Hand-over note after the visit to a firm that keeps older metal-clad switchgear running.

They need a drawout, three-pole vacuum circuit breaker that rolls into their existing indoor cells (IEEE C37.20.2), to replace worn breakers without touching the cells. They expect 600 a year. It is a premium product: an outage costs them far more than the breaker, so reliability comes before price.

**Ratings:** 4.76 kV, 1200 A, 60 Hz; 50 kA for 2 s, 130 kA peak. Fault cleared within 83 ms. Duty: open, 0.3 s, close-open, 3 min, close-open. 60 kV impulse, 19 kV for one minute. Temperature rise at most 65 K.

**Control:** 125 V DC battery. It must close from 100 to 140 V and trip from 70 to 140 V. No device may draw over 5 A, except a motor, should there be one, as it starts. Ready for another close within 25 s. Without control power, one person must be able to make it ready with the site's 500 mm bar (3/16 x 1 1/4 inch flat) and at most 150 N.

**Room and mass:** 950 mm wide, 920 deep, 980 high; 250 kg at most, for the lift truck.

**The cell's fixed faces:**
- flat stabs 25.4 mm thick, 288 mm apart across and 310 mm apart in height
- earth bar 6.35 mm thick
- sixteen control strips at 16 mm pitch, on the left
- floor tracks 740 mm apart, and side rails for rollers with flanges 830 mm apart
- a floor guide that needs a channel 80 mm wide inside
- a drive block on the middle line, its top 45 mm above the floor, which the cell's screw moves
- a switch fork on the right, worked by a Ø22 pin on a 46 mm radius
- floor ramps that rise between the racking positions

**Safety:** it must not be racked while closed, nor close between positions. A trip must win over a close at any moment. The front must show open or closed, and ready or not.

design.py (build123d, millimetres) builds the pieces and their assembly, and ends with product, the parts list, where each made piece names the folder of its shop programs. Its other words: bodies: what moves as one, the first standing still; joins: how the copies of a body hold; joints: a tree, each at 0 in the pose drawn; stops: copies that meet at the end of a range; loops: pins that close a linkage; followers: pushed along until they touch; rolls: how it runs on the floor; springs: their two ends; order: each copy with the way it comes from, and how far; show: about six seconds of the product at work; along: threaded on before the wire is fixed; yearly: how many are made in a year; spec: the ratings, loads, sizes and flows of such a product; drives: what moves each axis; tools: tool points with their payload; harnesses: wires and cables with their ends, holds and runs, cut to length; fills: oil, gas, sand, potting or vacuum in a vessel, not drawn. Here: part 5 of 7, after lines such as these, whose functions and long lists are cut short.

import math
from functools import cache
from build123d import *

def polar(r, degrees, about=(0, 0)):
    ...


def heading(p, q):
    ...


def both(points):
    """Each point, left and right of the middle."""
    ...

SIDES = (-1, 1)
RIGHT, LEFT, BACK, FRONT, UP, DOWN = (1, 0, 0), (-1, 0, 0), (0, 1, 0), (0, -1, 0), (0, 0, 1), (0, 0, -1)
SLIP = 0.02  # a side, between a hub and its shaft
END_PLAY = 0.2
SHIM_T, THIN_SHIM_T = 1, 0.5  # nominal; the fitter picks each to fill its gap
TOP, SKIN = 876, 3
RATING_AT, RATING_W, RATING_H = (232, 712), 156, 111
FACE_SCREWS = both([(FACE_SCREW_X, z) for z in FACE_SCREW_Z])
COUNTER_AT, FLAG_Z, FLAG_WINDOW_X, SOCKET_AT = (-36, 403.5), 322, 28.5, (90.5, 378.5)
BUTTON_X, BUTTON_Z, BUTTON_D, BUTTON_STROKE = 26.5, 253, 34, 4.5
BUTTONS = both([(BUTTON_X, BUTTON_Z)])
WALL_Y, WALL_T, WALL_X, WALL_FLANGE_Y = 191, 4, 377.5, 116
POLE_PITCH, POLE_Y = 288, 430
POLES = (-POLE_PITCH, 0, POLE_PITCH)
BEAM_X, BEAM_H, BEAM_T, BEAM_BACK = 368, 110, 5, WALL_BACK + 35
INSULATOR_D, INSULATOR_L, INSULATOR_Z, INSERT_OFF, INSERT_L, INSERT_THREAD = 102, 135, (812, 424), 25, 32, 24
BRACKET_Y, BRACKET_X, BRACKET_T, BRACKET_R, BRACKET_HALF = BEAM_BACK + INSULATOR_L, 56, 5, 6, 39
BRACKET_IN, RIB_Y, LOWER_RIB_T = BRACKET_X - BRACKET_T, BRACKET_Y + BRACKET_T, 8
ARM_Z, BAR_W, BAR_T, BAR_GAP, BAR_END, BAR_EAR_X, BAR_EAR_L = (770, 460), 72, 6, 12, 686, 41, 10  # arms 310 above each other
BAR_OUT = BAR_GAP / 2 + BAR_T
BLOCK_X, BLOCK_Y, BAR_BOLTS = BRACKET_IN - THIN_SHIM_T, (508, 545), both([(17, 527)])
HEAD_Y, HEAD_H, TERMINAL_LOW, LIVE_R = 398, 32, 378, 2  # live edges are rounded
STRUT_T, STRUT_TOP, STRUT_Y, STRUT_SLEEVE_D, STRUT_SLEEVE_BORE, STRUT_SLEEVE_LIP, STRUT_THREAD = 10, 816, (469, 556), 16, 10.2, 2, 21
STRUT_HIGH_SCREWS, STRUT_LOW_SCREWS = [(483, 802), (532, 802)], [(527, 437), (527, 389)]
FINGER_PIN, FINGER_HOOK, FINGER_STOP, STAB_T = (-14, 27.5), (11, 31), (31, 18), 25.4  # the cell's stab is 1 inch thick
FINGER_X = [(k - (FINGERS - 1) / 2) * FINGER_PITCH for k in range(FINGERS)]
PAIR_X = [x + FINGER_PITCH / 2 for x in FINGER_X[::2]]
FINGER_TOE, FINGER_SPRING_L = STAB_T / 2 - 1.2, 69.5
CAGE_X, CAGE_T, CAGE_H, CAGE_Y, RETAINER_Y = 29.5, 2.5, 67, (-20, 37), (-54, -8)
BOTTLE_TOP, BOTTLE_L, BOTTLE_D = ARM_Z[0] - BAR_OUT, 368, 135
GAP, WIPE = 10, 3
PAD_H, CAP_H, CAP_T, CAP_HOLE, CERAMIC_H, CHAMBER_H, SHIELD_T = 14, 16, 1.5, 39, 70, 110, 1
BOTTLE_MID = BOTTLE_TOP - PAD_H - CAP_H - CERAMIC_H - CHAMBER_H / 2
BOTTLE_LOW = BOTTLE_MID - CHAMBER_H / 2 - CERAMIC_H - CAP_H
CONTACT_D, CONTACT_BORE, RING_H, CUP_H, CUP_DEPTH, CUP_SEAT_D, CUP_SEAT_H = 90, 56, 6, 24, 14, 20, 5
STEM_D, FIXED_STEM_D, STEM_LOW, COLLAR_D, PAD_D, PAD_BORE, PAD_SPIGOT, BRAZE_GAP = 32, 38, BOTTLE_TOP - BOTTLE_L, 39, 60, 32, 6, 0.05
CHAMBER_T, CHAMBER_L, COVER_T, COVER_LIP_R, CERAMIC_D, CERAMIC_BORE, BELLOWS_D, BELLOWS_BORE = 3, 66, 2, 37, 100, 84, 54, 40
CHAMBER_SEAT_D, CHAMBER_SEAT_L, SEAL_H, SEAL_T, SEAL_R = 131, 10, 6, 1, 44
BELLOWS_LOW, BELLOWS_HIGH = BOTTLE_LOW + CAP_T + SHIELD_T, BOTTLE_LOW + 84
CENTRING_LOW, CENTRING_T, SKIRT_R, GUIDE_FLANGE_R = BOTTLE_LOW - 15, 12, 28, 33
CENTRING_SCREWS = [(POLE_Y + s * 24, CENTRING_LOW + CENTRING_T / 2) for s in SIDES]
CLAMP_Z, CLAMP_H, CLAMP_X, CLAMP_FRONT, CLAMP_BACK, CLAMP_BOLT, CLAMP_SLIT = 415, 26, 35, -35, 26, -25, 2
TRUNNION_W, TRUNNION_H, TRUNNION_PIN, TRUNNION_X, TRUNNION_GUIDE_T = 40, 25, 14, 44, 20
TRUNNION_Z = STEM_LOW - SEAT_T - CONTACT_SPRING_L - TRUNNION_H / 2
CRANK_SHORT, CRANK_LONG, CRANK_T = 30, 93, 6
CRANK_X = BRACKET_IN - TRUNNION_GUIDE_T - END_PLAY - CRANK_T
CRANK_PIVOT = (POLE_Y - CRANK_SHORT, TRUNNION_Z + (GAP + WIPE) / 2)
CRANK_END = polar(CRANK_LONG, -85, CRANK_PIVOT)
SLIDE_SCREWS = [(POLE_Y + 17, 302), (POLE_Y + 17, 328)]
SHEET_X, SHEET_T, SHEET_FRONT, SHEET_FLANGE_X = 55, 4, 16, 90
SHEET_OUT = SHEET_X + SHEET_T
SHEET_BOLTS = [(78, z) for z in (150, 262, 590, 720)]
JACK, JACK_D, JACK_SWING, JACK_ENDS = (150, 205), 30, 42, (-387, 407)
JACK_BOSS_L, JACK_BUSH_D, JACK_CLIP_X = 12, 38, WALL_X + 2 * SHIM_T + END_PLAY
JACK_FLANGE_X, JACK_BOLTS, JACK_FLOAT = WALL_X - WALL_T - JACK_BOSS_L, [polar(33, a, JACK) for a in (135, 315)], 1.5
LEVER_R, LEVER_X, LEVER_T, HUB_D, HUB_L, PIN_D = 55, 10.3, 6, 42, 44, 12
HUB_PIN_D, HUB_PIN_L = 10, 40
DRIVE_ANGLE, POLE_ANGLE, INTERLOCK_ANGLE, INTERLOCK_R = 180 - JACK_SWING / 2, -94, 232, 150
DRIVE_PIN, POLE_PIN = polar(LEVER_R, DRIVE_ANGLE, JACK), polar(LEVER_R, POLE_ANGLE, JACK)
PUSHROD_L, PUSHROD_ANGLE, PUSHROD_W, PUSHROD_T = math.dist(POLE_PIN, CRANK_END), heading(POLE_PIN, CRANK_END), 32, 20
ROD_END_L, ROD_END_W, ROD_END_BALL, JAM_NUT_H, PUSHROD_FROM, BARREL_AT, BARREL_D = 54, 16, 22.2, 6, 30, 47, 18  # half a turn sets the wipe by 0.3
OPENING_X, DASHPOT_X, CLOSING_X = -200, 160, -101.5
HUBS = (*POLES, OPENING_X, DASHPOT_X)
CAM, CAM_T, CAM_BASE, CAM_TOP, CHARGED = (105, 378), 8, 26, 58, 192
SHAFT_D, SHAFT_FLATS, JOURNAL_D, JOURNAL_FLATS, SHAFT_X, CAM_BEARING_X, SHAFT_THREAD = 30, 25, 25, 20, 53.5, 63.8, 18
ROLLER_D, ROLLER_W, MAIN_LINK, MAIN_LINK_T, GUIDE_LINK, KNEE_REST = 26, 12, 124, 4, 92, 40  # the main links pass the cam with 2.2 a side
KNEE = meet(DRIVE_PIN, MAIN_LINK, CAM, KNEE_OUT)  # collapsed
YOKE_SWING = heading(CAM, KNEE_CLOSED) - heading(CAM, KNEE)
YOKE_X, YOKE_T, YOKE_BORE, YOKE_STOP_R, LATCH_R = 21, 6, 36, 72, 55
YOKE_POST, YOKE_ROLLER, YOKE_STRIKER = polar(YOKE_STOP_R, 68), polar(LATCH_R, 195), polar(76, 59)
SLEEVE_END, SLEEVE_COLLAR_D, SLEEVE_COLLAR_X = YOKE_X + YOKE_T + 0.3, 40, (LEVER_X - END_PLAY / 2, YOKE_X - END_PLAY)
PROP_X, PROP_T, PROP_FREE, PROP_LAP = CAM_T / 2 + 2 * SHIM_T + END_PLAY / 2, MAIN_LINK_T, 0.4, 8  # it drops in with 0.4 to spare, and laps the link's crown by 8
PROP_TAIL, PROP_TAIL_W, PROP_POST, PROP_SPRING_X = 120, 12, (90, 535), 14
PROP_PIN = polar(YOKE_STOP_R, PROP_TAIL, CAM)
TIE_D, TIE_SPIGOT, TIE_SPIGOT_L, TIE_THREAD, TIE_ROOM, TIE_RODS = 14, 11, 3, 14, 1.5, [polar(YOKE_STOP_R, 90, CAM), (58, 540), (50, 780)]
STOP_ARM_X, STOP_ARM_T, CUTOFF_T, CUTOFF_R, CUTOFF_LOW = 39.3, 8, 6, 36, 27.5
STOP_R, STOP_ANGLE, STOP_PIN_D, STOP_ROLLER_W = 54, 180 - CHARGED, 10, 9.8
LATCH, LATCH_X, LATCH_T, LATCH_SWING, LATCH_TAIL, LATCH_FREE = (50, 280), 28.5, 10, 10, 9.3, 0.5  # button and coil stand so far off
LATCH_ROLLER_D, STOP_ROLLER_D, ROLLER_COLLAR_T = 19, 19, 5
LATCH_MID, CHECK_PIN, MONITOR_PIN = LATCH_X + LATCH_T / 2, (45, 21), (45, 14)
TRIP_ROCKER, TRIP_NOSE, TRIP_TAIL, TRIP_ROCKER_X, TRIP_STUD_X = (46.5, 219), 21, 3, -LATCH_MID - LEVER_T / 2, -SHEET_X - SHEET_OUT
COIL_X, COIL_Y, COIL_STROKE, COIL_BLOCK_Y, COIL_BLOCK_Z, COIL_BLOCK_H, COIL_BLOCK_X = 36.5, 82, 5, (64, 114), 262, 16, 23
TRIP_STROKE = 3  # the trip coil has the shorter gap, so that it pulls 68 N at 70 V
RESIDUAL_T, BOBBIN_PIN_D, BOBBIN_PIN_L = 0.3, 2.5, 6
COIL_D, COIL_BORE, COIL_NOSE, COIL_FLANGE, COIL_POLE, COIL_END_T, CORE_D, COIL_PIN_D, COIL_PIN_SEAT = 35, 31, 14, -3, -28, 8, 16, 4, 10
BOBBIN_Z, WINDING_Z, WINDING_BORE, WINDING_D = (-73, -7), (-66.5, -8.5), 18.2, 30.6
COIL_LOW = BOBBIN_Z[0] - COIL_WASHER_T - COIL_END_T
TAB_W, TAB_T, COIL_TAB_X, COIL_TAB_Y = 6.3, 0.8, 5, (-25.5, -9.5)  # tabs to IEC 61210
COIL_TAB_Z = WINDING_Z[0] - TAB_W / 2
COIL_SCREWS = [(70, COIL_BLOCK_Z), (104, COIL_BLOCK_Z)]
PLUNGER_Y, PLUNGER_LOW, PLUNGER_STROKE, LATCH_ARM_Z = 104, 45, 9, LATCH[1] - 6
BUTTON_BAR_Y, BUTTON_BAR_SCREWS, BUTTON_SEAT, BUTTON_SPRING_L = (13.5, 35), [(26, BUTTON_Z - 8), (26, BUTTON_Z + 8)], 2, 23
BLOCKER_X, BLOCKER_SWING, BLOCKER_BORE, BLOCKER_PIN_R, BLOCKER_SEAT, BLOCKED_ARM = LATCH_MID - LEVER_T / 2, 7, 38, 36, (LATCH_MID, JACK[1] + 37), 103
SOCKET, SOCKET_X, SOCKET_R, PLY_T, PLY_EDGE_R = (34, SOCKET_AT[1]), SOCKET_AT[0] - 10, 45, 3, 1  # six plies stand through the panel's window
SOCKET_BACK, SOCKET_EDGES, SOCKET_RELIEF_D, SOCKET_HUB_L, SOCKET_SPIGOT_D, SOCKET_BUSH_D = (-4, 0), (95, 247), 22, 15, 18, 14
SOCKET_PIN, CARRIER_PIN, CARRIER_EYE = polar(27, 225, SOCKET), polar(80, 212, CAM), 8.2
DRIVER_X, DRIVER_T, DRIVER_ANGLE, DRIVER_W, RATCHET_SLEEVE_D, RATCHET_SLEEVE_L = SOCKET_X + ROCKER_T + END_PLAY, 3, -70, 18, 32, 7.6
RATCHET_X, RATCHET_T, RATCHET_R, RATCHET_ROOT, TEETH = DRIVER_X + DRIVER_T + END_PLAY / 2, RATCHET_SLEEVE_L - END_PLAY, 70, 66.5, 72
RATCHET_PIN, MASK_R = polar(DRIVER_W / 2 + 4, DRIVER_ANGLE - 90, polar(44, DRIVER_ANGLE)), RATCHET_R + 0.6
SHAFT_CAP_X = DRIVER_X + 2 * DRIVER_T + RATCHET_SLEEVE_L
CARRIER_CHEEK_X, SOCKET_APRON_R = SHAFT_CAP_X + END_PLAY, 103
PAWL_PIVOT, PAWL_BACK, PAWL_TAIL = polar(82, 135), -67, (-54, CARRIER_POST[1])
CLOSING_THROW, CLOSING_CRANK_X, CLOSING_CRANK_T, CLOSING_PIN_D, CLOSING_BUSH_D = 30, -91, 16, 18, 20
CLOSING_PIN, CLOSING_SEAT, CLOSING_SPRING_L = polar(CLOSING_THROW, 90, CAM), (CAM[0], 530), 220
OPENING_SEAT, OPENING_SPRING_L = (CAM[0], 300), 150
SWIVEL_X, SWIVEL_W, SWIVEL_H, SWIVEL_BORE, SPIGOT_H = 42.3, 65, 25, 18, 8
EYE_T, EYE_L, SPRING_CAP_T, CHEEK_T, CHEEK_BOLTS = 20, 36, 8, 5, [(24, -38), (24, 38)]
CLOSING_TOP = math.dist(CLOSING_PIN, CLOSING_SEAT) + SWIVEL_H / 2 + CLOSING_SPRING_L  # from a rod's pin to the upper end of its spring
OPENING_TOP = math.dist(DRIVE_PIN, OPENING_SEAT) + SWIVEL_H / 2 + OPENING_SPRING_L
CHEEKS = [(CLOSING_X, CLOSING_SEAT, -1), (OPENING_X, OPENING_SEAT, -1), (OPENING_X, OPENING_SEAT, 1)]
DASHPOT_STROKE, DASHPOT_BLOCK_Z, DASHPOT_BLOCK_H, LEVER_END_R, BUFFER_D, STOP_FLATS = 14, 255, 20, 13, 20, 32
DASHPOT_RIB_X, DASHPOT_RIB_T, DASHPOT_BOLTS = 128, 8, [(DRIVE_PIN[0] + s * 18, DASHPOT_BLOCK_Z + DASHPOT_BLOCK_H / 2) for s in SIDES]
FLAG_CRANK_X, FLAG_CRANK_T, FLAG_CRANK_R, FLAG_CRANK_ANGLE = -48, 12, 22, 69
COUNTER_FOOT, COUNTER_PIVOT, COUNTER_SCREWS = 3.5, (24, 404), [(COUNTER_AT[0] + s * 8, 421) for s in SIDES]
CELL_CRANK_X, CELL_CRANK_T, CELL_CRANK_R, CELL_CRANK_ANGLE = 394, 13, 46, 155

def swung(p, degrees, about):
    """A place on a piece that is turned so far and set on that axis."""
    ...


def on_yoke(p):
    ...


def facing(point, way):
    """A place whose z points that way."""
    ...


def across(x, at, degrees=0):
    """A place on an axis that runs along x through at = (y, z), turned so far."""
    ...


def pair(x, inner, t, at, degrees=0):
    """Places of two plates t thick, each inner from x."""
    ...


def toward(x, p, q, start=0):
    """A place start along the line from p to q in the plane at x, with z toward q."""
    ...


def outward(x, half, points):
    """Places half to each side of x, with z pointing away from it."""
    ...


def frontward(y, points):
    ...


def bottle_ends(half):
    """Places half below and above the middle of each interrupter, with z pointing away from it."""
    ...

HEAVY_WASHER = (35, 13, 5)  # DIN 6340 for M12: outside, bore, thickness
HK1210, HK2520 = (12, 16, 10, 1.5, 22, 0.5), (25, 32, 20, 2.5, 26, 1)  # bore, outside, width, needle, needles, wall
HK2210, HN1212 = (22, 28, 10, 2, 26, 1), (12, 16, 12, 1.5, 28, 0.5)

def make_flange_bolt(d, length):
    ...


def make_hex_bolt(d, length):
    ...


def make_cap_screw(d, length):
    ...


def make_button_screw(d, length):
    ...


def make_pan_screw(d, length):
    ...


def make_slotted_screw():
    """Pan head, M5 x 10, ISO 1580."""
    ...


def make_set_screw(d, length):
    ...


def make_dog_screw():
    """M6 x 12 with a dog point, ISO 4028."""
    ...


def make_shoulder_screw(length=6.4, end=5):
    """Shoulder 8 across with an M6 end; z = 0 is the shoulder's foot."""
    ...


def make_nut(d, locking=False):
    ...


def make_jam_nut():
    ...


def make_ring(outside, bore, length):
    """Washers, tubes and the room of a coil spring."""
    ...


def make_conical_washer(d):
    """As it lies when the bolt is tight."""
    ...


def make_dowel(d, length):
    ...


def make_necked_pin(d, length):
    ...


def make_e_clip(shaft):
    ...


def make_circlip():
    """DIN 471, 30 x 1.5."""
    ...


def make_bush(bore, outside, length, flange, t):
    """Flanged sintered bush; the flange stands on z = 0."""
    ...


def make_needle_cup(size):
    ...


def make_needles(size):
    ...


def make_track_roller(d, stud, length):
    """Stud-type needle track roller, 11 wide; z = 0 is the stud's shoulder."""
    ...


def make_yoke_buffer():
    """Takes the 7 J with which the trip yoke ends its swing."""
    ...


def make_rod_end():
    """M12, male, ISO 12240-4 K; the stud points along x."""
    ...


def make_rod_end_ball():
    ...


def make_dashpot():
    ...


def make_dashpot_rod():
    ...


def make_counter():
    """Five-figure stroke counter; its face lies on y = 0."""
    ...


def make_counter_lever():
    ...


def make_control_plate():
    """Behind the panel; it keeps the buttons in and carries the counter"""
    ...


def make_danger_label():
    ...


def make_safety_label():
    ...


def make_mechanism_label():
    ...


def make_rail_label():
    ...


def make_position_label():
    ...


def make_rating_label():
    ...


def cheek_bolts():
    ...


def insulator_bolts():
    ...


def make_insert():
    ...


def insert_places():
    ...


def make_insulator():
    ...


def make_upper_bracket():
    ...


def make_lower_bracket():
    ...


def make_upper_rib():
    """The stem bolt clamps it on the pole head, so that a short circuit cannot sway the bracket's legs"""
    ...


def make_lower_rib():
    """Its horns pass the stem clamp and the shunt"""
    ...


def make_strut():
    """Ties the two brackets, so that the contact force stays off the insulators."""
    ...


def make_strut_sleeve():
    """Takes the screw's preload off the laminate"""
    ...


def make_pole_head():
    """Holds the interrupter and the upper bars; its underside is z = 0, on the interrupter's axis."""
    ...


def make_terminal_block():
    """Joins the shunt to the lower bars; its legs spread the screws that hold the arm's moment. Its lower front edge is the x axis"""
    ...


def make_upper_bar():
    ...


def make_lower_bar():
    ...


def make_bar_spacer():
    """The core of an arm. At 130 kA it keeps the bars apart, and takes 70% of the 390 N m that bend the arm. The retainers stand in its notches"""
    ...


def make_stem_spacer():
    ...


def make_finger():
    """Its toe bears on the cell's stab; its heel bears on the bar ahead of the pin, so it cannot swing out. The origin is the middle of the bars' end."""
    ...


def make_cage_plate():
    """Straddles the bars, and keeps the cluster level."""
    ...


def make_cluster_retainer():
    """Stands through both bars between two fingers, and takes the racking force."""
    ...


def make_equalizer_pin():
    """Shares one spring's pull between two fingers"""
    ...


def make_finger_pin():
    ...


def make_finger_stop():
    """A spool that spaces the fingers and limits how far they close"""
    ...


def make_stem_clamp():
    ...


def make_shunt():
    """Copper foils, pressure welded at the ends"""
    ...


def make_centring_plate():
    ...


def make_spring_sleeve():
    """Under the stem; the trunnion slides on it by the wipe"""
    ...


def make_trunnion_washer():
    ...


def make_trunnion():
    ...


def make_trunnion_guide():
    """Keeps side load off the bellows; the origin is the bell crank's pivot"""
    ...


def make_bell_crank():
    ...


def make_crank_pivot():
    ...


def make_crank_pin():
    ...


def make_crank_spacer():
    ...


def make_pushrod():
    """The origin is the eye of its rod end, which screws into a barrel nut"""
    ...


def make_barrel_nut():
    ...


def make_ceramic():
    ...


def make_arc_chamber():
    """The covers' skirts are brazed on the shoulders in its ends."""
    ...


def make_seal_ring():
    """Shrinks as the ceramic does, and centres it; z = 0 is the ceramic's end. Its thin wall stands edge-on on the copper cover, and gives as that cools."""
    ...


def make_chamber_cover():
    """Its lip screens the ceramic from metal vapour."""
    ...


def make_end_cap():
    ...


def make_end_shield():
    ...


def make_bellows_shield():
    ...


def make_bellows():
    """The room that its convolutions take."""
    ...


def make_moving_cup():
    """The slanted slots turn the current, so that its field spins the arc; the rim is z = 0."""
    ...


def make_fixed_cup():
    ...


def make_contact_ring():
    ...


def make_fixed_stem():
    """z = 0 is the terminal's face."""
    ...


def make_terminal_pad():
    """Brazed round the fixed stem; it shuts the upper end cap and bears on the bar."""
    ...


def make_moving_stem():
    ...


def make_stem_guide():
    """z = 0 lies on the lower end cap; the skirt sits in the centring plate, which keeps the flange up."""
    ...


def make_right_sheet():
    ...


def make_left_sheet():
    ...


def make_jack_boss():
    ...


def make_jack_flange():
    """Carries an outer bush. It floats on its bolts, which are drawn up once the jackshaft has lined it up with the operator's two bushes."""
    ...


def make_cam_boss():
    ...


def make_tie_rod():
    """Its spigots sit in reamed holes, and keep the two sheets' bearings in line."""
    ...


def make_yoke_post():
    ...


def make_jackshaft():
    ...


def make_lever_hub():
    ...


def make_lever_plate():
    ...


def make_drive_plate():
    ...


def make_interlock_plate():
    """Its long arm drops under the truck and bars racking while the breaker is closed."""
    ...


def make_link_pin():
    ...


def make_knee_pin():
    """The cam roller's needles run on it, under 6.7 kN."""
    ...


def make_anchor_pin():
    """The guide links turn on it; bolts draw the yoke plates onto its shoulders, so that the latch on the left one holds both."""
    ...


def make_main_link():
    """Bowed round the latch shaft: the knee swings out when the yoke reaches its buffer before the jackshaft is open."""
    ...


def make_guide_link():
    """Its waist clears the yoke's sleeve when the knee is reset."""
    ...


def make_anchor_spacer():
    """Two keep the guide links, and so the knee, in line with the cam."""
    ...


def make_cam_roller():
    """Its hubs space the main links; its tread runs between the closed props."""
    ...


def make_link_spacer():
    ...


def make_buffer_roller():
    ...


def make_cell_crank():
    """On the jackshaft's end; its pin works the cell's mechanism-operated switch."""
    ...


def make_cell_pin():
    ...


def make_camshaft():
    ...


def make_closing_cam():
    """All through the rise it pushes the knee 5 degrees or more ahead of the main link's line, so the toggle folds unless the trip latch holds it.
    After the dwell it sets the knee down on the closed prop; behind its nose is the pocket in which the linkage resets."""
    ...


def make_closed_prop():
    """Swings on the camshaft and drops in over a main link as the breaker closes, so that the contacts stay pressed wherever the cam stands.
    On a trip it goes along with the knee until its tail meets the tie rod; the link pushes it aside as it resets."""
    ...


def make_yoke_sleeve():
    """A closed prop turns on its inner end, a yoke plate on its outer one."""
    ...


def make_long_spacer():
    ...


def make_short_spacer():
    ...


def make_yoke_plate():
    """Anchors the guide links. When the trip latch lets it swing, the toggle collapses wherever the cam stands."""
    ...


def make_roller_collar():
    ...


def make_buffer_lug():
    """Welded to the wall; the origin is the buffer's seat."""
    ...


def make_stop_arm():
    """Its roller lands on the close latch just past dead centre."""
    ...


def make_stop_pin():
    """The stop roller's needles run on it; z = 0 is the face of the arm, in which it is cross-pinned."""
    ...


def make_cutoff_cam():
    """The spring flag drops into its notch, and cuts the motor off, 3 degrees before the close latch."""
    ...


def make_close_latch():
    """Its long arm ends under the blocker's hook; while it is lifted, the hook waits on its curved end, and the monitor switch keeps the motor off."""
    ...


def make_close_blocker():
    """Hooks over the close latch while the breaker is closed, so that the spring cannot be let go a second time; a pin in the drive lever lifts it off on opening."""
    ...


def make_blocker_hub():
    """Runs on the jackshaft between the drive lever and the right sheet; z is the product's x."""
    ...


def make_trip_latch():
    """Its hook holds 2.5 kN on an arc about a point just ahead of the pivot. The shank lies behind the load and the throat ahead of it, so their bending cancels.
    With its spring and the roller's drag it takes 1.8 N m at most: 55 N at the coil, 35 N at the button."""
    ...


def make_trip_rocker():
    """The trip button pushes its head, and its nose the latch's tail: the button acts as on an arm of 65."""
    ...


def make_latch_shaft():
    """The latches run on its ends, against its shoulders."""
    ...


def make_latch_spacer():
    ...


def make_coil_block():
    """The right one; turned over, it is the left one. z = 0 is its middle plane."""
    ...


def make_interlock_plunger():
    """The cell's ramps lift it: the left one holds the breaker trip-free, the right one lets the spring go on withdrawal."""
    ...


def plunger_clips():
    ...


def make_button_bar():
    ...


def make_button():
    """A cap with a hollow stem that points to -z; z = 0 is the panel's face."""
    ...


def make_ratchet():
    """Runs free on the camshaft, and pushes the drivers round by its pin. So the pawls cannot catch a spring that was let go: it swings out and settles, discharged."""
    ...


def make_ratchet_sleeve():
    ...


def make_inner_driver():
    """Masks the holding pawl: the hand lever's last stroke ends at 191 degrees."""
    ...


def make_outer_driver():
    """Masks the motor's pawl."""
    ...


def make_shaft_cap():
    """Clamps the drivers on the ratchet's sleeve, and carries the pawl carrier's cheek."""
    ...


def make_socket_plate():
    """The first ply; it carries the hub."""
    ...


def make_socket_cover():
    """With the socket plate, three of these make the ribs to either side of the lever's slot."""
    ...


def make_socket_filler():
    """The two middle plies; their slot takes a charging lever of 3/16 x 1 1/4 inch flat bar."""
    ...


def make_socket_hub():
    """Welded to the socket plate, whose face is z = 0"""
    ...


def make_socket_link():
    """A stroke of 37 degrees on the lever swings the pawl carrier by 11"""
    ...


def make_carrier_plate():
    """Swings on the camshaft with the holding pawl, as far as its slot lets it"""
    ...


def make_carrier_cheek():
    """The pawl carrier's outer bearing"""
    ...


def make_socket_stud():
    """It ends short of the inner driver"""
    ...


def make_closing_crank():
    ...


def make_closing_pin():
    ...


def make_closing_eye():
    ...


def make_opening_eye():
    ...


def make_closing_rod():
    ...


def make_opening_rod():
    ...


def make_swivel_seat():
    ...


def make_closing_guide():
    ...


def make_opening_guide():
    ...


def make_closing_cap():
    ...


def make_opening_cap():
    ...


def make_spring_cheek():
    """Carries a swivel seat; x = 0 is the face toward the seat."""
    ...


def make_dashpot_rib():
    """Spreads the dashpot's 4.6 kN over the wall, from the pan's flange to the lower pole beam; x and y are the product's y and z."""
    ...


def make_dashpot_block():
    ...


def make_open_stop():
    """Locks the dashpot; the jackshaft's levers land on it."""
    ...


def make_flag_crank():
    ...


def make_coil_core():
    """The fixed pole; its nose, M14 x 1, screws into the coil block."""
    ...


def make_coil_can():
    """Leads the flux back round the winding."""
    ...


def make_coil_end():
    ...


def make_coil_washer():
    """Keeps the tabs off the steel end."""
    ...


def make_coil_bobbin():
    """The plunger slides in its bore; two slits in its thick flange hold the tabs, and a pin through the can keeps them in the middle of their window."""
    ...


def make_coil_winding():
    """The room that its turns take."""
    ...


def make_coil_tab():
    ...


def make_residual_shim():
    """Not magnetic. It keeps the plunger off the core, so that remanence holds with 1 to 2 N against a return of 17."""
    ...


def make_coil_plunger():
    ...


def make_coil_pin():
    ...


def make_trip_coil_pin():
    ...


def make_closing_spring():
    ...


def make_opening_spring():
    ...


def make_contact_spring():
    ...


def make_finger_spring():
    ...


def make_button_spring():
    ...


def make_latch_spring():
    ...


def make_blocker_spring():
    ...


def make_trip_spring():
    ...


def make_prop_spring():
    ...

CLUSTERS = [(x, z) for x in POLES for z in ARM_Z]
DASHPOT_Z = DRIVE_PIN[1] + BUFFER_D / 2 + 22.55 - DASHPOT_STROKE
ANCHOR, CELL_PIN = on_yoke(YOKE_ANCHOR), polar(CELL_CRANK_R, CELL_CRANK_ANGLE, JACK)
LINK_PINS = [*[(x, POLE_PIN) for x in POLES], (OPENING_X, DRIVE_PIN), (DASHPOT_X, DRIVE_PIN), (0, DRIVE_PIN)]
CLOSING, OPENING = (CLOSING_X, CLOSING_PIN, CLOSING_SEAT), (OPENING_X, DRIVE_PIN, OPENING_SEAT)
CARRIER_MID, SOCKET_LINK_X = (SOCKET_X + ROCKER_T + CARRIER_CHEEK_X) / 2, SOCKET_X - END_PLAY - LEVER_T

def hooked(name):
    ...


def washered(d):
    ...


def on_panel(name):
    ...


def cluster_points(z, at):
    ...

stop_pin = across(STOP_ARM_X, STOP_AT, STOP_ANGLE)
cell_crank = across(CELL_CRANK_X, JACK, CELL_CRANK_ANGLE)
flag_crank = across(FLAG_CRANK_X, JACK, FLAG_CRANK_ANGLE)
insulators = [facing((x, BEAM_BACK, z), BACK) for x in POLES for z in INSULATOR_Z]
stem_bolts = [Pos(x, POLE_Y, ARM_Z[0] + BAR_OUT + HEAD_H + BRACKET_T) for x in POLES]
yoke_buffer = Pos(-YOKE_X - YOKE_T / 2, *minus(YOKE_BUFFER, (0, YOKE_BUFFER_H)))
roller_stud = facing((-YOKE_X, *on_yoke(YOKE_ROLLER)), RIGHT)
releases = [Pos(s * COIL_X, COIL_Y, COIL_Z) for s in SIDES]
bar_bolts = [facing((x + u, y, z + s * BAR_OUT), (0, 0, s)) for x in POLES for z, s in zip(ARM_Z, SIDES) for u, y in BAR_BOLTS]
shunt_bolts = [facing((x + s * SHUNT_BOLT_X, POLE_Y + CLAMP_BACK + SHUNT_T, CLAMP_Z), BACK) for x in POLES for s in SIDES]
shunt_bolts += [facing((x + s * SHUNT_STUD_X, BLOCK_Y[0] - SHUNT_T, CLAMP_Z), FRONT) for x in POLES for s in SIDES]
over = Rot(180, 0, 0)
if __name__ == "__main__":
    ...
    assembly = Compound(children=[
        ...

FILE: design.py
        on_panel("Danger") * make_danger_label(),  # Danger label-1
        on_panel("Safety") * make_safety_label(),  # Safety label-1
        on_panel("Mechanism") * make_mechanism_label(),  # Mechanism label-1
        on_panel("Rail") * make_rail_label(),  # Rail label-1
        on_panel("Position") * make_position_label(),  # Position label-1
        frontward(SKIN, [RATING_AT])[0] * make_rating_label(),  # Rating label-1
        facing((0, 2 * SKIN, 0), FRONT) * make_control_plate(),  # Control plate-1
        *[p * make_slotted_screw() for p in frontward(SKIN, FACE_SCREWS)],  # Faceplate screw
        facing((-BUTTON_X, 0, BUTTON_Z), FRONT) * make_button(),  # Trip button-1
        facing((BUTTON_X, 0, BUTTON_Z), FRONT) * make_button(),  # Close button-1
        *[p * over * make_button_spring() for p in frontward(BUTTON_SEAT, BUTTONS)],  # Button spring
        Pos(0, 0, BUTTON_Z) * make_button_bar(),  # Button bar-1
        *[p * make_cap_screw(6, 14) for p in outward(0, SHEET_OUT, BUTTON_BAR_SCREWS + COIL_SCREWS)],  # Block screw
        Pos(COUNTER_AT[0], 2 * SKIN, COUNTER_AT[1]) * make_counter(),  # Counter-1
        across(COUNTER_AT[0] - 17, COUNTER_PIVOT) * make_counter_lever(),  # Counter lever-1
        *[p * over * make_pan_screw(3, 6) for p in frontward(2 * SKIN + COUNTER_FOOT, COUNTER_SCREWS)],  # Counter screw
        *[p * make_insulator() for p in insulators],  # Insulator
        *[p * q * make_insert() for p in insulators for q in insert_places()],  # Insert
        *[p * make_ring(*HEAVY_WASHER) for p in frontward(BEAM_BACK - BEAM_T, insulator_bolts())],  # Insulator washer
        *[p * make_flange_bolt(12, 30) for p in frontward(BEAM_BACK - BEAM_T - HEAVY_WASHER[2], insulator_bolts())],  # Insulator bolt
        *[p * over * make_flange_bolt(12, 25) for p in frontward(BRACKET_Y + BRACKET_T, insulator_bolts())],  # Bracket bolt
        *[Pos(x, 0, 0) * make_upper_bracket() for x in POLES],  # Upper bracket
        *[Pos(x, 0, 0) * make_lower_bracket() for x in POLES],  # Lower bracket
        *[Pos(x, 0, ARM_Z[0] + BAR_OUT + HEAD_H) * make_upper_rib() for x in POLES],  # Upper rib
        *[Pos(x, 0, INSULATOR_Z[1] - LOWER_RIB_T / 2) * make_lower_rib() for x in POLES],  # Lower rib
        *[p * make_strut() for x in POLES for p in pair(x, BRACKET_X, STRUT_T, (0, 0))],  # Strut
        *[p * make_strut_sleeve() for x in POLES for p in outward(x, BRACKET_X + STRUT_T, STRUT_HIGH_SCREWS + STRUT_LOW_SCREWS)],  # Strut sleeve
        *[p * make_ring(16, 10.1, THIN_SHIM_T) for x in POLES for p in outward(x, BLOCK_X, STRUT_HIGH_SCREWS + STRUT_LOW_SCREWS)],  # Block shim
        *[p * make_button_screw(10, 35) for x in POLES for p in outward(x, BRACKET_X + STRUT_T + STRUT_SLEEVE_LIP, STRUT_HIGH_SCREWS + STRUT_LOW_SCREWS)],  # Strut screw
        *[Pos(x, POLE_Y, ARM_Z[0] + BAR_OUT) * make_pole_head() for x in POLES],  # Pole head
        *[p * make_conical_washer(16) for p in stem_bolts],  # Stem washer
        *[p * washered(16) * make_hex_bolt(16, 100) for p in stem_bolts],  # Stem bolt
        *[Pos(x, BLOCK_Y[0], TERMINAL_LOW) * make_terminal_block() for x in POLES],  # Terminal block
        *[Pos(x, BAR_END, ARM_Z[0] + z) * make_upper_bar() for x in POLES for z in (-BAR_OUT, BAR_GAP / 2)],  # Upper bar
        *[Pos(x, BAR_END, ARM_Z[1] + z) * make_lower_bar() for x in POLES for z in (-BAR_OUT, BAR_GAP / 2)],  # Lower bar
        *[Pos(x, BAR_END, z - BAR_GAP / 2) * make_bar_spacer() for x, z in CLUSTERS],  # Bar spacer
        *[Pos(x, POLE_Y, ARM_Z[0] - BAR_GAP / 2) * make_stem_spacer() for x in POLES],  # Stem spacer
        *[p * make_conical_washer(12) for p in bar_bolts],  # Bar washer
        *[p * washered(12) * make_hex_bolt(12, 45) for p in bar_bolts],  # Bar bolt
        *[facing((x + u, BAR_END, z), way) * make_finger() for x, z in CLUSTERS for way in (LEFT, RIGHT) for u in FINGER_X],  # Finger
        *[Pos(x + u, BAR_END + FINGER_HOOK[0], z - FINGER_SPRING_L / 2) * Rot(0, 0, 90) * make_finger_spring() for x, z in CLUSTERS for u in PAIR_X],  # Finger spring
        *[across(x + u, p) * make_equalizer_pin() for x, z in CLUSTERS for u in PAIR_X for p in cluster_points(z, FINGER_HOOK)],  # Equalizer pin
        *[p * make_cluster_retainer() for x, z in CLUSTERS for p in pair(x, PAIR_X[-1] - CAGE_T / 2, CAGE_T, (BAR_END, z))],  # Cluster retainer
        *[p * make_cage_plate() for x, z in CLUSTERS for p in pair(x, CAGE_X, CAGE_T, (BAR_END, z))],  # Cage plate
        *[across(x, p) * make_finger_stop() for x, z in CLUSTERS for p in cluster_points(z, FINGER_STOP)],  # Finger stop
        *[across(x, p) * make_finger_pin() for x, z in CLUSTERS for p in cluster_points(z, FINGER_PIN)],  # Finger pin
        *[p * make_e_clip(6) for x, z in CLUSTERS for p in outward(x, CAGE_X + CAGE_T + END_PLAY, cluster_points(z, FINGER_PIN))],  # Finger clip
        *[Pos(x, POLE_Y, BOTTLE_MID - CHAMBER_L / 2) * make_arc_chamber() for x in POLES],  # Arc chamber
        *[p * make_chamber_cover() for p in bottle_ends(CHAMBER_H / 2 - SEAL_H)],  # Chamber cover
        *[p * over * make_seal_ring() for p in bottle_ends(CHAMBER_H / 2)],  # Seal ring
        *[p * make_ceramic() for p in bottle_ends(CHAMBER_H / 2)],  # Ceramic
        *[p * make_end_cap() for p in bottle_ends(CHAMBER_H / 2 + CERAMIC_H)],  # End cap
        *[p * make_end_shield() for p in bottle_ends(CHAMBER_H / 2 + CERAMIC_H + CAP_H - CAP_T)],  # End shield
        *[p * make_contact_ring() for p in bottle_ends(GAP / 2)],  # Contact ring
        *[p * make_moving_cup() for p in bottle_ends(GAP / 2 + RING_H)[::2]],  # Moving cup
        *[p * make_fixed_cup() for p in bottle_ends(GAP / 2 + RING_H)[1::2]],  # Fixed cup
        *[Pos(x, POLE_Y, BOTTLE_TOP) * make_fixed_stem() for x in POLES],  # Fixed stem
        *[Pos(x, POLE_Y, BOTTLE_TOP) * make_terminal_pad() for x in POLES],  # Terminal pad
        *[Pos(x, POLE_Y, STEM_LOW) * make_moving_stem() for x in POLES],  # Moving stem
        *[Pos(x, POLE_Y, BELLOWS_LOW) * make_bellows() for x in POLES],  # Bellows
        *[Pos(x, POLE_Y, BELLOWS_HIGH + SHIELD_T) * make_bellows_shield() for x in POLES],  # Bellows shield
        *[Pos(x, POLE_Y, BOTTLE_LOW) * make_stem_guide() for x in POLES],  # Stem guide
        *[Pos(x, POLE_Y, CENTRING_LOW) * make_centring_plate() for x in POLES],  # Centring plate
        *[p * make_ring(12, 6.1, THIN_SHIM_T) for x in POLES for p in outward(x, BLOCK_X, CENTRING_SCREWS)],  # Centring shim
        *[p * make_flange_bolt(6, 20) for x in POLES for p in outward(x, BRACKET_X, CENTRING_SCREWS)],  # Centring bolt
        *[Pos(x, POLE_Y, CLAMP_Z) * make_stem_clamp() for x in POLES],  # Stem clamp
        *[facing((x + 20, POLE_Y + CLAMP_BOLT, CLAMP_Z), RIGHT) * make_flange_bolt(8, 50) for x in POLES],  # Clamp bolt
        *[facing((x - 20, POLE_Y + CLAMP_BOLT, CLAMP_Z), LEFT) * washered(8) * make_nut(8) for x in POLES],  # Clamp nut
        *[facing((x - 20, POLE_Y + CLAMP_BOLT, CLAMP_Z), LEFT) * make_conical_washer(8) for x in POLES],  # Clamp washer
        *[Pos(x, POLE_Y + CLAMP_BACK, CLAMP_Z) * make_shunt() for x in POLES],  # Shunt
        *[p * make_conical_washer(8) for p in shunt_bolts],  # Shunt washer
        *[p * washered(8) * make_hex_bolt(8, 25) for p in shunt_bolts],  # Shunt bolt
        *[Pos(x, POLE_Y, STEM_LOW) * make_spring_sleeve() for x in POLES],  # Spring sleeve
        *[Pos(x, POLE_Y, TRUNNION_Z + TRUNNION_H / 2) * make_contact_spring() for x in POLES],  # Contact spring
        *[Pos(x, POLE_Y, TRUNNION_Z) * make_trunnion() for x in POLES],  # Trunnion
        *[facing((x, POLE_Y, TRUNNION_Z - TRUNNION_H / 2), DOWN) * make_trunnion_washer() for x in POLES],  # Trunnion washer
        *[facing((x, POLE_Y, TRUNNION_Z - TRUNNION_H / 2 - 5), DOWN) * make_cap_screw(12, 130) for x in POLES],  # Trunnion bolt
        *[p * make_trunnion_guide() for x in POLES for p in pair(x, BRACKET_IN - TRUNNION_GUIDE_T, TRUNNION_GUIDE_T, CRANK_PIVOT)],  # Trunnion guide
        *[p * make_flange_bolt(6, 20) for x in POLES for p in outward(x, BRACKET_X, SLIDE_SCREWS)],  # Guide bolt
        *[p * make_bell_crank() for x in POLES for p in pair(x, CRANK_X, CRANK_T, CRANK_PIVOT)],  # Bell crank
        *[across(x, CRANK_PIVOT) * make_crank_pivot() for x in POLES],  # Crank pivot
        *[p * make_e_clip(12) for x in POLES for p in outward(x, BRACKET_X + END_PLAY, [CRANK_PIVOT])],  # Pivot clip
        *[across(x, CRANK_END) * make_crank_pin() for x in POLES],  # Crank pin
        *[p * make_e_clip(12) for x in POLES for p in outward(x, CRANK_X + CRANK_T + END_PLAY, [CRANK_END])],  # Crank clip
        *[p * make_crank_spacer() for x in POLES for p in outward(x, PUSHROD_T / 2 + END_PLAY, [CRANK_END])],  # Crank spacer
        *[across(x - PUSHROD_T / 2, POLE_PIN, PUSHROD_ANGLE) * make_pushrod() for x in POLES],  # Pushrod
        *[across(x, polar(BARREL_AT - 0.05, PUSHROD_ANGLE, POLE_PIN), PUSHROD_ANGLE - 90) * make_barrel_nut() for x in POLES],  # Barrel nut
        *[toward(x, POLE_PIN, CRANK_END, PUSHROD_FROM) * over * make_jam_nut() for x in POLES],  # Jam nut
        *[across(x, POLE_PIN, PUSHROD_ANGLE) * make_rod_end() for x in POLES],  # Rod end
        *[across(x, POLE_PIN) * make_rod_end_ball() for x in POLES],  # Rod end ball
        *[p * make_ring(18, 12.1, 2) for x in POLES for p in outward(x, ROD_END_W / 2, [POLE_PIN])],  # Rod end shim
        Location() * make_left_sheet(),  # Left sheet-1
        Location() * make_right_sheet(),  # Right sheet-1
        *[p * make_flange_bolt(8, 20) for p in frontward(WALL_Y - SHEET_T, both(SHEET_BOLTS))],  # Sheet bolt
        *[across(0, p) * make_tie_rod() for p in TIE_RODS],  # Tie rod
        *[p * make_flange_bolt(8, 16) for p in outward(0, SHEET_OUT, TIE_RODS)],  # Tie screw
        *[p * make_jack_boss() for p in outward(0, SHEET_OUT, [JACK])],  # Jack boss

        *[p * make_jack_flange() for p in pair(0, JACK_FLANGE_X, JACK_BOSS_L, JACK)],  # Jack flange
        *[p * over * make_flange_bolt(8, 25) for p in outward(0, JACK_FLANGE_X, JACK_BOLTS)],  # Jack bolt
        *[p * make_nut(8) for p in outward(0, WALL_X, JACK_BOLTS)],  # Jack nut
        *[p * make_ring(42, 30.1, SHIM_T) for x in (WALL_X, WALL_X + SHIM_T) for p in outward(0, x + END_PLAY, [JACK])],  # Shaft shim
        across(-SHAFT_X, CAM) * make_ring(42, 30.1, SHIM_T),  # Shaft shim-5
        *[p * make_bush(JACK_D, JACK_BUSH_D, 20, 46, 4) for p in outward(0, SHEET_OUT + JACK_BOSS_L, [JACK]) + outward(0, WALL_X - WALL_T, [JACK])],  # Jack bush
        *[p * make_cam_boss() for p in outward(0, SHEET_OUT, [CAM])],  # Cam boss
        *[p * make_needle_cup(HK2520) for p in outward(0, CAM_BEARING_X, [CAM])],  # Cam bearing
        *[p * make_needles(HK2520) for p in outward(0, CAM_BEARING_X, [CAM])],  # Cam needles
        across(0, JACK) * make_jackshaft(),  # Jackshaft-1
        *[p * make_circlip() for p in outward(0, JACK_CLIP_X, [JACK])],  # Jack circlip
        *[across(x, JACK) * make_lever_hub() for x in HUBS],  # Lever hub
        *[facing((x, JACK[0] - HUB_PIN_L / 2, JACK[1]), BACK) * make_dowel(HUB_PIN_D, HUB_PIN_L) for x in HUBS],  # Hub pin
        *[p * make_lever_plate() for x, a, n in ((-POLE_PITCH, POLE_ANGLE, 2), (POLE_PITCH, POLE_ANGLE, 2), (OPENING_X, DRIVE_ANGLE, 2), (DASHPOT_X, DRIVE_ANGLE, 1))
          for p in pair(x, LEVER_X, LEVER_T, JACK, a)[:n]],  # Lever plate
        *[p * make_drive_plate() for p in pair(0, LEVER_X, LEVER_T, JACK)],  # Drive plate
        across(DASHPOT_X + LEVER_X, JACK) * make_interlock_plate(),  # Interlock plate-1
        *[across(x, p) * make_link_pin() for x, p in LINK_PINS],  # Link pin
        across(0, KNEE) * make_knee_pin(),  # Knee pin-1
        *[q * make_e_clip(12) for x, p in [*LINK_PINS, (0, KNEE)] for q in outward(x, LEVER_X + LEVER_T + END_PLAY, [p])],  # Link clip
        across(DASHPOT_X - LEVER_X + END_PLAY / 2, DRIVE_PIN) * make_buffer_roller(),  # Buffer roller-1
        cell_crank * make_cell_crank(),  # Cell crank-1
        cell_crank * facing((0, -30, CELL_CRANK_T / 2), BACK) * make_ring(6, 3.6, 50),  # Cell crank pin-1
        across(CELL_CRANK_X + CELL_CRANK_T, CELL_PIN) * make_cell_pin(),  # Cell pin-1
        cell_crank * facing((CELL_CRANK_R + 18, 0, CELL_CRANK_T / 2), RIGHT) * make_set_screw(6, 10),  # Set screw-1
        flag_crank * make_flag_crank(),  # Flag crank-1
        flag_crank * facing((-JACK_D / 2 - 9, 0, FLAG_CRANK_T / 2), LEFT) * make_dog_screw(),  # Dog screw-1
        flag_crank * Pos(FLAG_CRANK_R, 0, -6.5) * make_dowel(5, 16),  # Flag pin-1
        across(-ROLLER_W / 2, DRIVE_PIN) * make_link_spacer(),  # Link spacer-1
        *[p * make_main_link() for p in pair(0, ROLLER_W / 2 + END_PLAY, MAIN_LINK_T, DRIVE_PIN, heading(DRIVE_PIN, KNEE))],  # Main link
        *[p * make_guide_link() for p in pair(0, LEVER_X, LEVER_T, ANCHOR, heading(ANCHOR, KNEE))],  # Guide link
        across(-ROLLER_W / 2, KNEE) * make_cam_roller(),  # Cam roller-1
        across(0, KNEE) * make_needle_cup(HN1212),  # Knee bearing-1
        across(0, KNEE) * make_needles(HN1212),  # Knee needles-1
        *[p * make_yoke_plate() for p in pair(0, YOKE_X, YOKE_T, CAM, -YOKE_SWING)],  # Yoke plate
        across(0, on_yoke(YOKE_POST)) * make_yoke_post(),  # Yoke post-1
        *[p * make_cap_screw(8, 16) for p in outward(0, YOKE_X + YOKE_T, [on_yoke(YOKE_POST)])],  # Yoke screw
        across(0, ANCHOR) * make_anchor_pin(),  # Anchor pin-1
        *[p * over * make_anchor_spacer() for p in outward(0, YOKE_X, [ANCHOR])],  # Anchor spacer
        *[p * make_flange_bolt(8, 12) for p in outward(0, YOKE_X + YOKE_T, [ANCHOR])],  # Anchor bolt
        facing((-YOKE_X, *on_yoke(YOKE_STRIKER)), LEFT) * make_dowel(6, 32),  # Yoke striker-1
        facing((-YOKE_X - YOKE_T, *on_yoke(YOKE_ROLLER)), LEFT) * make_track_roller(LATCH_ROLLER_D, 8, 20),  # Latch roller-1
        roller_stud * make_roller_collar(),  # Roller collar-1
        roller_stud * Pos(0, 0, ROLLER_COLLAR_T) * make_nut(8, True),  # Latch roller nut-1
        yoke_buffer * make_buffer_lug(),  # Buffer lug-1
        yoke_buffer * make_yoke_buffer(),  # Yoke buffer-1
        stop_pin * make_stop_pin(),  # Stop pin-1
        stop_pin * Pos(0, 0, -STOP_ROLLER_W - END_PLAY / 2) * make_ring(STOP_ROLLER_D, STOP_PIN_D + 2 * SLIP, STOP_ROLLER_W),  # Stop roller-1
        stop_pin * facing((0, -9, STOP_ARM_T / 2), BACK) * make_ring(3, 1.8, 18),  # Stop cross pin-1
        across(0, CAM) * make_camshaft(),  # Camshaft-1
        across(-CAM_T / 2, CAM) * make_closing_cam(),  # Closing cam-1
        *[p * make_yoke_sleeve() for p in outward(0, CAM_T / 2, [CAM])],  # Yoke sleeve
        *[p * make_ring(45, YOKE_BORE + 0.1, 2 * SHIM_T) for p in outward(0, CAM_T / 2, [CAM])],  # Prop shim
        *[p * make_closed_prop() for p in pair(0, PROP_X, PROP_T, CAM)],  # Closed prop
        facing((PROP_SPRING_X + 6, *PROP_PIN), LEFT) * make_necked_pin(5, 32),  # Prop pin-1
        across(PROP_SPRING_X - 6, PROP_POST) * make_necked_pin(5, 55),  # Prop post-1
        hooked("Prop spring") * make_prop_spring(),  # Prop spring-1
        across(SHIM_T - SHAFT_X, CAM) * make_long_spacer(),  # Long spacer-1
        across(SLEEVE_END, CAM) * make_short_spacer(),  # Short spacer-1
        across(STOP_ARM_X, CAM) * make_stop_arm(),  # Stop arm-1
        across(STOP_ARM_X + STOP_ARM_T, CAM) * make_cutoff_cam(),  # Cutoff cam-1
        across(RATCHET_X, CAM) * make_ratchet(),  # Ratchet-1
        across(RATCHET_X + RATCHET_T / 2 - 6, swung(RATCHET_PIN, 0, CAM)) * make_dowel(8, 12),  # Ratchet pin-1
        across(DRIVER_X, CAM) * make_inner_driver(),  # Inner driver-1
        across(DRIVER_X + DRIVER_T, CAM) * make_ratchet_sleeve(),  # Ratchet sleeve-1
        across(SHAFT_CAP_X - DRIVER_T, CAM) * make_outer_driver(),  # Outer driver-1
        across(SHAFT_CAP_X, CAM) * make_shaft_cap(),  # Shaft cap-1
        across(SHAFT_CAP_X + 10, CAM) * make_hex_bolt(8, 25),  # Shaft cap bolt-1
        across(CLOSING_CRANK_X, CAM) * make_closing_crank(),  # Closing crank-1
        facing((CLOSING_CRANK_X + CLOSING_CRANK_T / 2, CAM[0], CAM[1] - JOURNAL_FLATS / 2 - 10), DOWN) * make_set_screw(6, 10),  # Set screw-2
        facing((CLOSING_CRANK_X - EYE_T - 1, *CLOSING_PIN), LEFT) * make_closing_pin(),  # Closing pin-1
        across(CLOSING_X, CLOSING_PIN, heading(*CLOSING[1:])) * make_closing_eye(),  # Closing eye-1
        across(CLOSING_X - EYE_T / 2, CLOSING_PIN) * make_ring(CLOSING_BUSH_D, CLOSING_PIN_D, EYE_T),  # Closing bush-1
        toward(*CLOSING, EYE_L) * make_closing_rod(),  # Closing rod-1
        toward(*CLOSING, CLOSING_TOP - CLOSING_SPRING_L) * make_closing_guide(),  # Closing guide-1
        toward(*CLOSING, CLOSING_TOP - CLOSING_SPRING_L) * make_closing_spring(),  # Closing spring-1
        toward(*CLOSING, CLOSING_TOP) * make_closing_cap(),  # Closing cap-1
        toward(*CLOSING, CLOSING_TOP + SPRING_CAP_T) * make_nut(12, True),  # Spring nut-1
        across(OPENING_X, DRIVE_PIN, heading(*OPENING[1:])) * make_opening_eye(),  # Opening eye-1
        toward(*OPENING, EYE_L) * make_opening_rod(),  # Opening rod-1
        toward(*OPENING, OPENING_TOP - OPENING_SPRING_L) * make_opening_guide(),  # Opening guide-1
        toward(*OPENING, OPENING_TOP - OPENING_SPRING_L) * make_opening_spring(),  # Opening spring-1
        toward(*OPENING, OPENING_TOP) * make_opening_cap(),  # Opening cap-1
        toward(*OPENING, OPENING_TOP + SPRING_CAP_T) * make_nut(12, True),  # Spring nut-2
        *[toward(*rod, math.dist(*rod[1:])) * make_swivel_seat() for rod in (CLOSING, OPENING)],  # Swivel seat
        *[Pos(x + s * (SWIVEL_X + END_PLAY), 0, seat[1]) * Rot(0, 90 - 90 * s, 0) * make_spring_cheek() for x, seat, s in CHEEKS],  # Spring cheek
        *[p * make_flange_bolt(8, 20) for p in frontward(WALL_Y - CHEEK_T, cheek_bolts())],  # Cheek bolt
        Pos(DASHPOT_X, DRIVE_PIN[0], DASHPOT_BLOCK_Z) * make_dashpot_block(),  # Dashpot block-1
        across(DASHPOT_RIB_X, (0, 0)) * make_dashpot_rib(),  # Dashpot rib-1
        *[facing((DASHPOT_RIB_X, *p), LEFT) * make_flange_bolt(10, 20) for p in DASHPOT_BOLTS],  # Dashpot bolt
        facing((DASHPOT_X, DRIVE_PIN[0], DASHPOT_Z), DOWN) * make_dashpot(),  # Dashpot-1
        facing((DASHPOT_X, DRIVE_PIN[0], DASHPOT_Z + DASHPOT_STROKE), DOWN) * make_dashpot_rod(),  # Dashpot rod-1
        Pos(DASHPOT_X, DRIVE_PIN[0], DRIVE_PIN[1] + LEVER_END_R) * make_open_stop(),  # Open stop-1
        across(0, LATCH) * make_latch_shaft(),  # Latch shaft-1
        across(-LATCH_X - LATCH_T, LATCH) * make_trip_latch(),  # Trip latch-1
        facing((-LATCH_X, *swung(CHECK_PIN, 0, LATCH)), LEFT) * make_ring(6, 3.6, 40),  # Check pin-1
        facing((LATCH_X, *swung(MONITOR_PIN, 0, LATCH)), RIGHT) * make_ring(6, 3.6, 40),  # Check pin-2
        across(TRIP_ROCKER_X, TRIP_ROCKER) * make_trip_rocker(),  # Trip rocker-1
        across(LATCH_X, LATCH) * make_close_latch(),  # Close latch-1
        across(BLOCKER_X, JACK) * make_close_blocker(),  # Close blocker-1
        across(0, JACK) * make_blocker_hub(),  # Blocker hub-1
        facing((BLOCKER_X + LEVER_T, *polar(BLOCKER_PIN_R, DRIVE_ANGLE, JACK)), LEFT) * make_dowel(6, 26),  # Blocker pin-1
        frontward(WALL_Y, [BLOCKER_SEAT])[0] * make_cap_screw(8, 16),  # Seat screw-1
        frontward(WALL_Y, [BLOCKER_SEAT])[0] * make_blocker_spring(),  # Blocker spring-1
        *[p * make_needle_cup(HK1210) for p in outward(0, LATCH_MID, [LATCH])],  # Latch bearing
        *[p * make_needles(HK1210) for p in outward(0, LATCH_MID, [LATCH])],  # Latch needles
        *[p * over * make_latch_spacer() for p in outward(0, SHEET_X, [LATCH])],  # Latch spacer
        *[facing((s * LATCH_MID, LATCH[0] + LATCH_TAIL, COIL_BLOCK_Z), BACK) * make_trip_spring() for s in SIDES],  # Trip spring
        facing((CARRIER_MID, *swung(PAWL_TAIL, 0, CAM)), BACK) * make_latch_spring(),  # Latch spring-1
        *[Pos(0, 0, COIL_BLOCK_Z) * Rot(0, a, 0) * make_coil_block() for a in (180, 0)],  # Coil block
        *[p * make_coil_core() for p in releases],  # Coil core
        *[p * make_coil_can() for p in releases],  # Coil can
        *[p * Pos(0, 0, COIL_LOW) * make_coil_end() for p in releases],  # Coil end
        *[p * Pos(0, 0, COIL_LOW + COIL_END_T) * make_coil_washer() for p in releases],  # Coil washer
        *[p * make_coil_bobbin() for p in releases],  # Coil bobbin
        *[p * Pos(0, 0, WINDING_Z[0]) * make_coil_winding() for p in releases],  # Coil winding
        *[p * q * make_coil_tab() for p in releases for q in pair(0, COIL_TAB_X - TAB_T / 2, TAB_T, (0, COIL_TAB_Z))],  # Coil tab
        *[p * Pos(0, 0, COIL_STROKE - stroke) * make_coil_plunger() for p, stroke in zip(releases, (TRIP_STROKE, COIL_STROKE))],  # Coil plunger
        *[p * Pos(0, 0, COIL_POLE - stroke - RESIDUAL_T) * make_residual_shim() for p, stroke in zip(releases, (TRIP_STROKE, COIL_STROKE))],  # Residual shim
        *[p * facing((0, COIL_D / 2, COIL_TAB_Z), FRONT) * make_ring(BOBBIN_PIN_D, 1.5, BOBBIN_PIN_L) for p in releases],  # Bobbin pin
        releases[0] * make_trip_coil_pin(),  # Trip coil pin-1
        releases[1] * make_coil_pin(),  # Coil pin-1
        *[p * Pos(0, 0, COIL_BLOCK_H) * make_e_clip(COIL_PIN_D) for p in releases],  # Coil clip
        *[Pos(s * LATCH_MID, PLUNGER_Y, PLUNGER_LOW) * make_interlock_plunger() for s in SIDES],  # Interlock plunger
        *[Pos(s * LATCH_MID, PLUNGER_Y, z) * make_e_clip(8) for s in SIDES for z in plunger_clips()],  # Plunger clip
        across(SOCKET_X, SOCKET) * make_socket_plate(),  # Socket plate-1
        *[across(SOCKET_X + k * PLY_T, SOCKET) * make_socket_cover() for k in (1, 4, 5)],  # Socket cover
        *[across(SOCKET_X + k * PLY_T, SOCKET) * make_socket_filler() for k in (2, 3)],  # Socket filler
        facing((SOCKET_X, *SOCKET), LEFT) * make_socket_hub(),  # Socket hub-1
        facing((SOCKET_X + PLY_T, *SOCKET), LEFT) * make_ring(SOCKET_BUSH_D, PIN_D, SOCKET_HUB_L),  # Socket bush-1
        across(0, SOCKET) * make_socket_stud(),  # Socket stud-1
        across(SOCKET_X + PLY_T + END_PLAY, SOCKET, 180) * make_e_clip(PIN_D),  # Socket clip-1
        across(SOCKET_LINK_X, SOCKET_PIN, heading(SOCKET_PIN, CARRIER_PIN)) * make_socket_link(),  # Socket link-1
        facing((SOCKET_X, *SOCKET_PIN), LEFT) * make_shoulder_screw(end=4 * PLY_T),  # Socket screw-1
        across(SOCKET_X, CAM) * make_carrier_plate(),  # Carrier plate-1
        across(CARRIER_CHEEK_X, CAM) * make_carrier_cheek(),  # Carrier cheek-1
